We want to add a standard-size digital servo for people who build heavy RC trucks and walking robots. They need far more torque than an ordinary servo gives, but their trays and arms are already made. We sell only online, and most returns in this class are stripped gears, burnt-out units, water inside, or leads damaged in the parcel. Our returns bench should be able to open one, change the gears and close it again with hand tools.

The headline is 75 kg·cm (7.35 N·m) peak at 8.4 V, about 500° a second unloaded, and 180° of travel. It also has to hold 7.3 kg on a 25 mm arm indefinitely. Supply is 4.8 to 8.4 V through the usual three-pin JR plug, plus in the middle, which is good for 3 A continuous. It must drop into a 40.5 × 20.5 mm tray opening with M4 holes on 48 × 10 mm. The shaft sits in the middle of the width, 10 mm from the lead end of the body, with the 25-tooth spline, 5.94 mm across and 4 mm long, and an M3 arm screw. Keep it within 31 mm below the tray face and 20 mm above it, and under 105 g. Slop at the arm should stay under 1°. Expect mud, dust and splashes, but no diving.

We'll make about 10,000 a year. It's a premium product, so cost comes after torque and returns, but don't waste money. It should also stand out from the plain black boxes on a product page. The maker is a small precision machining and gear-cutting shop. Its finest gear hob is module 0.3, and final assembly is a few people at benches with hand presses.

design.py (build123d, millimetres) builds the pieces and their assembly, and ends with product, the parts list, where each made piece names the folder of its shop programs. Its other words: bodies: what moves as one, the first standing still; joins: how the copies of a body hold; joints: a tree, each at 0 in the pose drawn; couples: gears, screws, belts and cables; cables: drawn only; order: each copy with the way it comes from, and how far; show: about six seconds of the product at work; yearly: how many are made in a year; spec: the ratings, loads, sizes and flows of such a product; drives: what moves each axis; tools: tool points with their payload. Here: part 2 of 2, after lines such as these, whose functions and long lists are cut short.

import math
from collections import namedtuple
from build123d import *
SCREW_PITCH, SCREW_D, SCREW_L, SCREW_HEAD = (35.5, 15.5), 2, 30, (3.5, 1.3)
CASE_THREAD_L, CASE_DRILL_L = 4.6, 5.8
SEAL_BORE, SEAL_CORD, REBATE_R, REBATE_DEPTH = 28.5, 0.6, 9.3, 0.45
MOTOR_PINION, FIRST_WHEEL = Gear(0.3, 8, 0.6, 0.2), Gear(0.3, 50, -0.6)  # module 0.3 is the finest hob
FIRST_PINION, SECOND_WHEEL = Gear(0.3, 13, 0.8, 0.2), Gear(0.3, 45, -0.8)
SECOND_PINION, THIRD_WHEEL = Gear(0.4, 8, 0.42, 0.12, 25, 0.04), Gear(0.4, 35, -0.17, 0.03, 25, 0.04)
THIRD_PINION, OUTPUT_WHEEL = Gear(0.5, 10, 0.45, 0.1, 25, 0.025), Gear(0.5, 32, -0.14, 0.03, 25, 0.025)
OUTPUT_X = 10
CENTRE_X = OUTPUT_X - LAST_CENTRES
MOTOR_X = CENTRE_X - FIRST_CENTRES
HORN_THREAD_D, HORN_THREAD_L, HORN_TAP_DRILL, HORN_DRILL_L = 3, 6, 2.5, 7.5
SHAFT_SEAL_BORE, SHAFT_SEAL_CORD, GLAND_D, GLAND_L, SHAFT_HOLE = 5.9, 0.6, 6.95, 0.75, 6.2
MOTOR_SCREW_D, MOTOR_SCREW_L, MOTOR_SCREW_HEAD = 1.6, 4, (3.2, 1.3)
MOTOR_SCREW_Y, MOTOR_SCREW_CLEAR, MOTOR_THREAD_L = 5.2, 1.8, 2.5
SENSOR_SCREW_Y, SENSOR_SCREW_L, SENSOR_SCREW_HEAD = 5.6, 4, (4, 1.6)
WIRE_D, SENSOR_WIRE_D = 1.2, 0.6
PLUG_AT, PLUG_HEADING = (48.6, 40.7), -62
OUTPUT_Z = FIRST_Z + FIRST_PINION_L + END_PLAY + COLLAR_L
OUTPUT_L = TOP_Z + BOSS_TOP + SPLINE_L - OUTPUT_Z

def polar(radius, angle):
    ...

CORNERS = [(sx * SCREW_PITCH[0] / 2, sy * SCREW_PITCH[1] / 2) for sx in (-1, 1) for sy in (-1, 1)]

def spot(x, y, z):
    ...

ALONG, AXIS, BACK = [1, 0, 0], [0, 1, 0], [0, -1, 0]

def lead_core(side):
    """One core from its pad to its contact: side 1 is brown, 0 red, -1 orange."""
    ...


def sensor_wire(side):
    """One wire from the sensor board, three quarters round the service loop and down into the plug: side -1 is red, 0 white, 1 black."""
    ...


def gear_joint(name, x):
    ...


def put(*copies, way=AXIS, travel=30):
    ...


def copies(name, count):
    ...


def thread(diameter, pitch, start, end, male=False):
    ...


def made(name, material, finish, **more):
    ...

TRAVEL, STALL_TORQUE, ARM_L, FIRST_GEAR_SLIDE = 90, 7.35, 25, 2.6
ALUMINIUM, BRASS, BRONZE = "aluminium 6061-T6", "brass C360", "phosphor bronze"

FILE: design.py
HARD_STEEL, TOUGH_STEEL = "case-hardening steel 16MnCr5", "alloy steel 42CrMo4"
BLACK = "#2b2b2d anodised aluminium"
MOTOR = "brushless motor 17 x 20, 8.4 V 21 W, 3000 rpm/V, with Hall sensors and thermistor"  # 2.5 A at the rated torque, 11 A in a brief stall
RUBBER = {"material": "rubber NBR", "finish": "black rubber"}

product = {
    "name": "Brushless digital servo, standard size, 75 kg cm",
    "yearly": 10000,
    "pieces": {
        **made("Top cover", ALUMINIUM, BLACK, threads=[thread(SCREW_D, 0.4, (x, y, 0), (x, y, CASE_THREAD_L)) for x, y in CORNERS]),
        **made("Middle case", ALUMINIUM, BLACK, inside="aluminium"),  # anodised inside too; only the grooves and the masked seats are bare
        **made("Bottom cover", ALUMINIUM, BLACK),
        # Its spline is finer than any hob, so the blank is moulded with it, from 8620 powder, of which 16MnCr5 is the wrought match
        **made("Output gear", HARD_STEEL, "steel", threads=[thread(HORN_THREAD_D, 0.5, (0, 0, OUTPUT_L), (0, 0, OUTPUT_L - HORN_THREAD_L))]),
        **made("Third pinion", HARD_STEEL, "steel"),
        **made("Third wheel", HARD_STEEL, "steel"),
        **made("Second pinion", HARD_STEEL, "steel"),
        **made("Second wheel", HARD_STEEL, "steel"),
        **made("First pinion", TOUGH_STEEL, "steel"),
        **made("First wheel", TOUGH_STEEL, "steel"),
        **made("Motor pinion", TOUGH_STEEL, "steel"),
        **made("Pin bush", BRONZE, "bronze"),
        **made("Lower centre bush", BRONZE, "bronze"),
        **made("Upper centre bush", BRONZE, "bronze"),
        **made("Upper output bush", BRONZE, "bronze"),
        **made("Lower output bush", BRONZE, "bronze"),
        **made("Magnet spindle", BRASS, "brass"),
        **made("Grommet", "rubber NBR", "black rubber"),
        **made("Insulator", "PET", "white plastic"),
        **made("Board pad", "foam", "black foam"),
        **made("Control board", "FR4", "green plastic"),
        **made("Sensor board", "FR4", "green plastic"),
        "Motor stator": {"bought": MOTOR, "material": "steel", "finish": "nickel", "grams": 18,
                         "threads": [thread(MOTOR_SCREW_D, 0.35, (0, y, 0), (0, y, -MOTOR_THREAD_L)) for y in (-MOTOR_SCREW_Y, MOTOR_SCREW_Y)]},
        "Motor rotor": {"bought": MOTOR, "material": "steel", "finish": "steel", "grams": 5},
        "Fuse": {"bought": "surface-mount fuse 10 A, fast, 6.1 x 2.7 x 2.7, opens within 5 s at 20 A", "material": "FR4", "finish": "white plastic"},
        "Magnet": {"bought": "NdFeB N35SH disc magnet 4 x 1.5, 150 C, magnetised across its diameter", "material": "steel", "finish": "nickel"},
        # The rings are drawn round; the shaft's is squeezed by 19%, the others by 25%, and the case seals are stretched by 4 and 3%
        "Shaft seal": {"bought": f"O-ring {SHAFT_SEAL_BORE} x {SHAFT_SEAL_CORD} NBR", **RUBBER},
        "Case seal": {"bought": f"O-ring {SEAL_BORE} x {SEAL_CORD} NBR", **RUBBER},
        "Lower case seal": {"bought": f"O-ring {SEAL_BORE} x {SEAL_CORD} NBR", **RUBBER},
        "Screw seal": {"bought": "O-ring 2 x 0.4 NBR", **RUBBER},
        # All eight screws go in with thread locker; the case screws are tightened to 0.2 N m
        "Case screw": {"bought": f"pan head screw JIS B1111 M{SCREW_D} x {SCREW_L}, cross recess", "material": "stainless steel 304", "finish": "stainless steel",
                       "threads": [thread(SCREW_D, 0.4, (0, 0, 0), (0, 0, -SCREW_L), male=True)]},
        "Motor screw": {"bought": f"ISO7045 M{MOTOR_SCREW_D}x{MOTOR_SCREW_L}"},
        "Sensor screw": {"bought": f"ISO7045 M{SCREW_D}x{SENSOR_SCREW_L}"},
        "Sensor socket": {"bought": "JST SH socket BM03B-SRSS-TB, 3 ways at 1.0", "material": "PA6", "finish": "white plastic"},
        "Sensor plug": {"bought": "JST SH plug SHR-03V-S-B, 3 ways at 1.0, crimped", "material": "PA6", "finish": "white plastic"},
        "Plug housing": {"bought": "JR servo plug housing, 3 ways at 2.54", "material": "PA6", "finish": "#38383b plastic"},
        "Plug contact": {"bought": "JR crimp socket contact for 22 AWG, gold plated", "material": "phosphor bronze", "finish": "gold"},
    },
    "bodies": {
        "case": ["Middle case-1"],
        "output": ["Output gear-1", "Magnet spindle-1", "Magnet-1"],
        "third gear": ["Third pinion-1", "Third wheel-1"],
        "second gear": ["Second pinion-1", "Second wheel-1"],
        "first gear": ["First pinion-1", "First wheel-1"],
        "rotor": ["Motor rotor-1", "Motor pinion-1"],
    },
    "joins": [
        *[[f"{stage} pinion-1", f"{stage} wheel-1", "press"] for stage in ("First", "Second", "Third")],
        ["Motor pinion-1", "Motor rotor-1", "glue"],  # the flat drives it; oil-proof retaining compound keeps it on
        *[[part, "Middle case-1", "press"] for part in ("Pin bush-1", "Lower centre bush-1", "Lower output bush-1")],
        *[[part, "Top cover-1", "press"] for part in ("Pin bush-2", "Upper centre bush-1", "Upper output bush-1")],
        ["Magnet spindle-1", "Output gear-1", "glue"],  # with the same compound; neutral is calibrated afterwards
        ["Magnet-1", "Magnet spindle-1", "glue"],
        ["Control board-1", "Motor stator-1", "solder"],
        ["Sensor socket-1", "Control board-1", "solder"],
        ["Fuse-1", "Control board-1", "solder"],
        ["Sensor plug-1", "Sensor socket-1", "press"],
        ["Insulator-1", "Bottom cover-1", "glue"],
        ["Board pad-1", "Insulator-1", "glue"],
        *[[contact, "Plug housing-1", "snap"] for contact in copies("Plug contact", 3)],
    ],
    "joints": [
        {**gear_joint("output", OUTPUT_X), "range": [-TRAVEL, TRAVEL]},
        gear_joint("third gear", CENTRE_X),
        gear_joint("second gear", MOTOR_X),
        gear_joint("first gear", CENTRE_X),
        gear_joint("rotor", MOTOR_X),
    ],
    "couples": [
        {"follows": "third gear", "drive": "output", "ratio": -OUTPUT_WHEEL.teeth / THIRD_PINION.teeth, "between": ["Third pinion-1", "Output gear-1"]},
        {"follows": "second gear", "drive": "third gear", "ratio": -THIRD_WHEEL.teeth / SECOND_PINION.teeth, "between": ["Second pinion-1", "Third wheel-1"]},
        {"follows": "first gear", "drive": "second gear", "ratio": -SECOND_WHEEL.teeth / FIRST_PINION.teeth, "between": ["First pinion-1", "Second wheel-1"]},
        {"follows": "rotor", "drive": "first gear", "ratio": -FIRST_WHEEL.teeth / MOTOR_PINION.teeth, "between": ["Motor pinion-1", "First wheel-1"]},
    ],
    # 34.9 mN m at stall x 303 x 0.75 = 7.94 N m, of which the output's bushes take 0.59; 25,200 rpm / 303 = 500 degrees a second.
    # At stall the last mesh pushes with 1,095 N, half of it on each output bush, and the arm adds up to 390 N to the upper one, which
    # bears 45 MPa then, and 11 at the rated torque. Tooth roots and the third pinion's long pin bear up to 1,320 MPa,
    # the pins' bushes 114 MPa, and the last two meshes' flanks 3,000 MPa, or 1,450 at the rated torque.
    "drives": [{"joint": "output", "by": ["Motor stator-1", "Motor rotor-1"], "rated": 1.8, "peak": STALL_TORQUE, "speed": 500, "brake": False}],
    "tools": [{"on": "Output gear-1", "at": spot(OUTPUT_X + ARM_L, 0, OUTPUT_Z + OUTPUT_L), "payload_kg": 7.3}],
    # Rails: VBAT, 4.8 to 8.4 V and 11 A at stall, from the receiver by the red and brown cores to J1 and the 10 A fuse F1; +3V3, 30 mA, from U2.
    # Command: pulses of 500 to 2,500 us by the orange core to J1 and the controller U1. The output has no stop: U1 keeps it to its range.
    # Motor: bridge Q1 to Q6, to its three phase pins in J2; its thermistor, Hall switches, +3V3 and ground, by six pins in J3 to U1.
    # Angle sensor: +3V3, ground and its analogue output by three wires from the sensor board's J1 to the socket J4 and U1.
    # Current: the 2 milliohm shunt R13 in the return, by the amplifier U3 to U1. U1 chops the bridge at 11 A, allows that for one second,
    # and then holds the mean square over 10 s to that of the plug's 3 A; it eases off from 80 C in the winding and stops at 100 C
    # There is no brake, fan or stop button.
    "cables": [
        *[{"d": WIRE_D, "finish": f"{colour} plastic", "through": lead_core(side)} for side, colour in ((1, "#7a4540"), (0, "#e8323c"), (-1, "#f7a53c"))],
        *[{"d": SENSOR_WIRE_D, "finish": f"{colour} plastic", "through": sensor_wire(side)} for side, colour in ((-1, "red"), (0, "white"), (1, "black"))],
    ],
    "order": [
        {"put": ["Middle case-1"]},
        # Each output bush is sized with a polished pin once it is pressed in
        put("Pin bush-1", "Lower centre bush-1", "Lower output bush-1"),
        # The sensor board comes with its lead on
        put("Sensor board-1", way=BACK),
        put(*copies("Sensor screw", 2), way=BACK),
        # All soldering is done on the bench, the lead already through its grommet
        {"group": "board", "steps": [{"put": ["Control board-1"]}, put("Sensor socket-1", "Fuse-1")]},
        {"group": "bottom", "steps": [{"put": ["Bottom cover-1"]}, put("Insulator-1"), put("Board pad-1")]},
        {"group": "drive", "steps": [
            {"put": ["Motor stator-1", "Motor rotor-1"]}, put("Motor pinion-1"), put("@board", way=BACK), put("Grommet-1", way=BACK),
            put("@bottom", way=BACK), put("Lower case seal-1"),
            put("Sensor plug-1", travel=10)]},  # with the motor just entered in its bore: the service loop reaches that far
        put("@drive", way=BACK),
        put(*copies("Motor screw", 2)),
        # All teeth, pins, bushes and the shaft seal go in with synthetic PTFE gear grease, NLGI 2
        {"group": "first gear", "steps": [{"put": ["First wheel-1"]}, put("First pinion-1")]},
        {"put": ["@first gear"], "path": [[FIRST_GEAR_SLIDE, 0, 0], [0, 25, 0]]},  # slid in under the hood
        {"group": "second gear", "steps": [{"put": ["Second wheel-1"]}, put("Second pinion-1")]},
        put("@second gear"),
        {"group": "output", "steps": [{"put": ["Output gear-1"]}, put("Magnet spindle-1", way=BACK), put("Magnet-1", way=BACK)]},
        put("@output"),
        {"group": "third gear", "steps": [{"put": ["Third wheel-1"]}, put("Third pinion-1", way=BACK)]},
        put("@third gear"),
        put("Case seal-1"),
        {"group": "top", "steps": [{"put": ["Top cover-1"]}, put("Pin bush-2", "Upper centre bush-1", "Shaft seal-1", way=BACK),
                                   put("Upper output bush-1", way=BACK)]},
        put("@top"),
        put(*copies("Screw seal", 4), way=BACK),
        put(*copies("Case screw", 4), way=BACK, travel=35),
        {"group": "plug", "steps": [{"put": ["Plug housing-1"]}, put(*copies("Plug contact", 3), way=[*polar(-1, math.radians(PLUG_HEADING)), 0], travel=15)]},
        put("@plug", way=[0, 0, 1]),
    ],
    "show": [
        {"move": {"output": TRAVEL}, "seconds": 1.2},
        {"move": {"output": -TRAVEL}, "seconds": 2.2},
        {"move": {"output": 45}, "seconds": 1.2},
        {"move": {"output": -30}, "seconds": 0.8},
        {"move": {"output": 0}, "seconds": 0.6},
    ],
    "spec": {
        "grams": 90,
        "volts": 8.4,
        "watts": 21,  # at the rated torque
        "mates": [["Output gear-1", "M3"]],
        "loads": [{"joint": "output", "newton_metres": STALL_TORQUE}],
    },
}
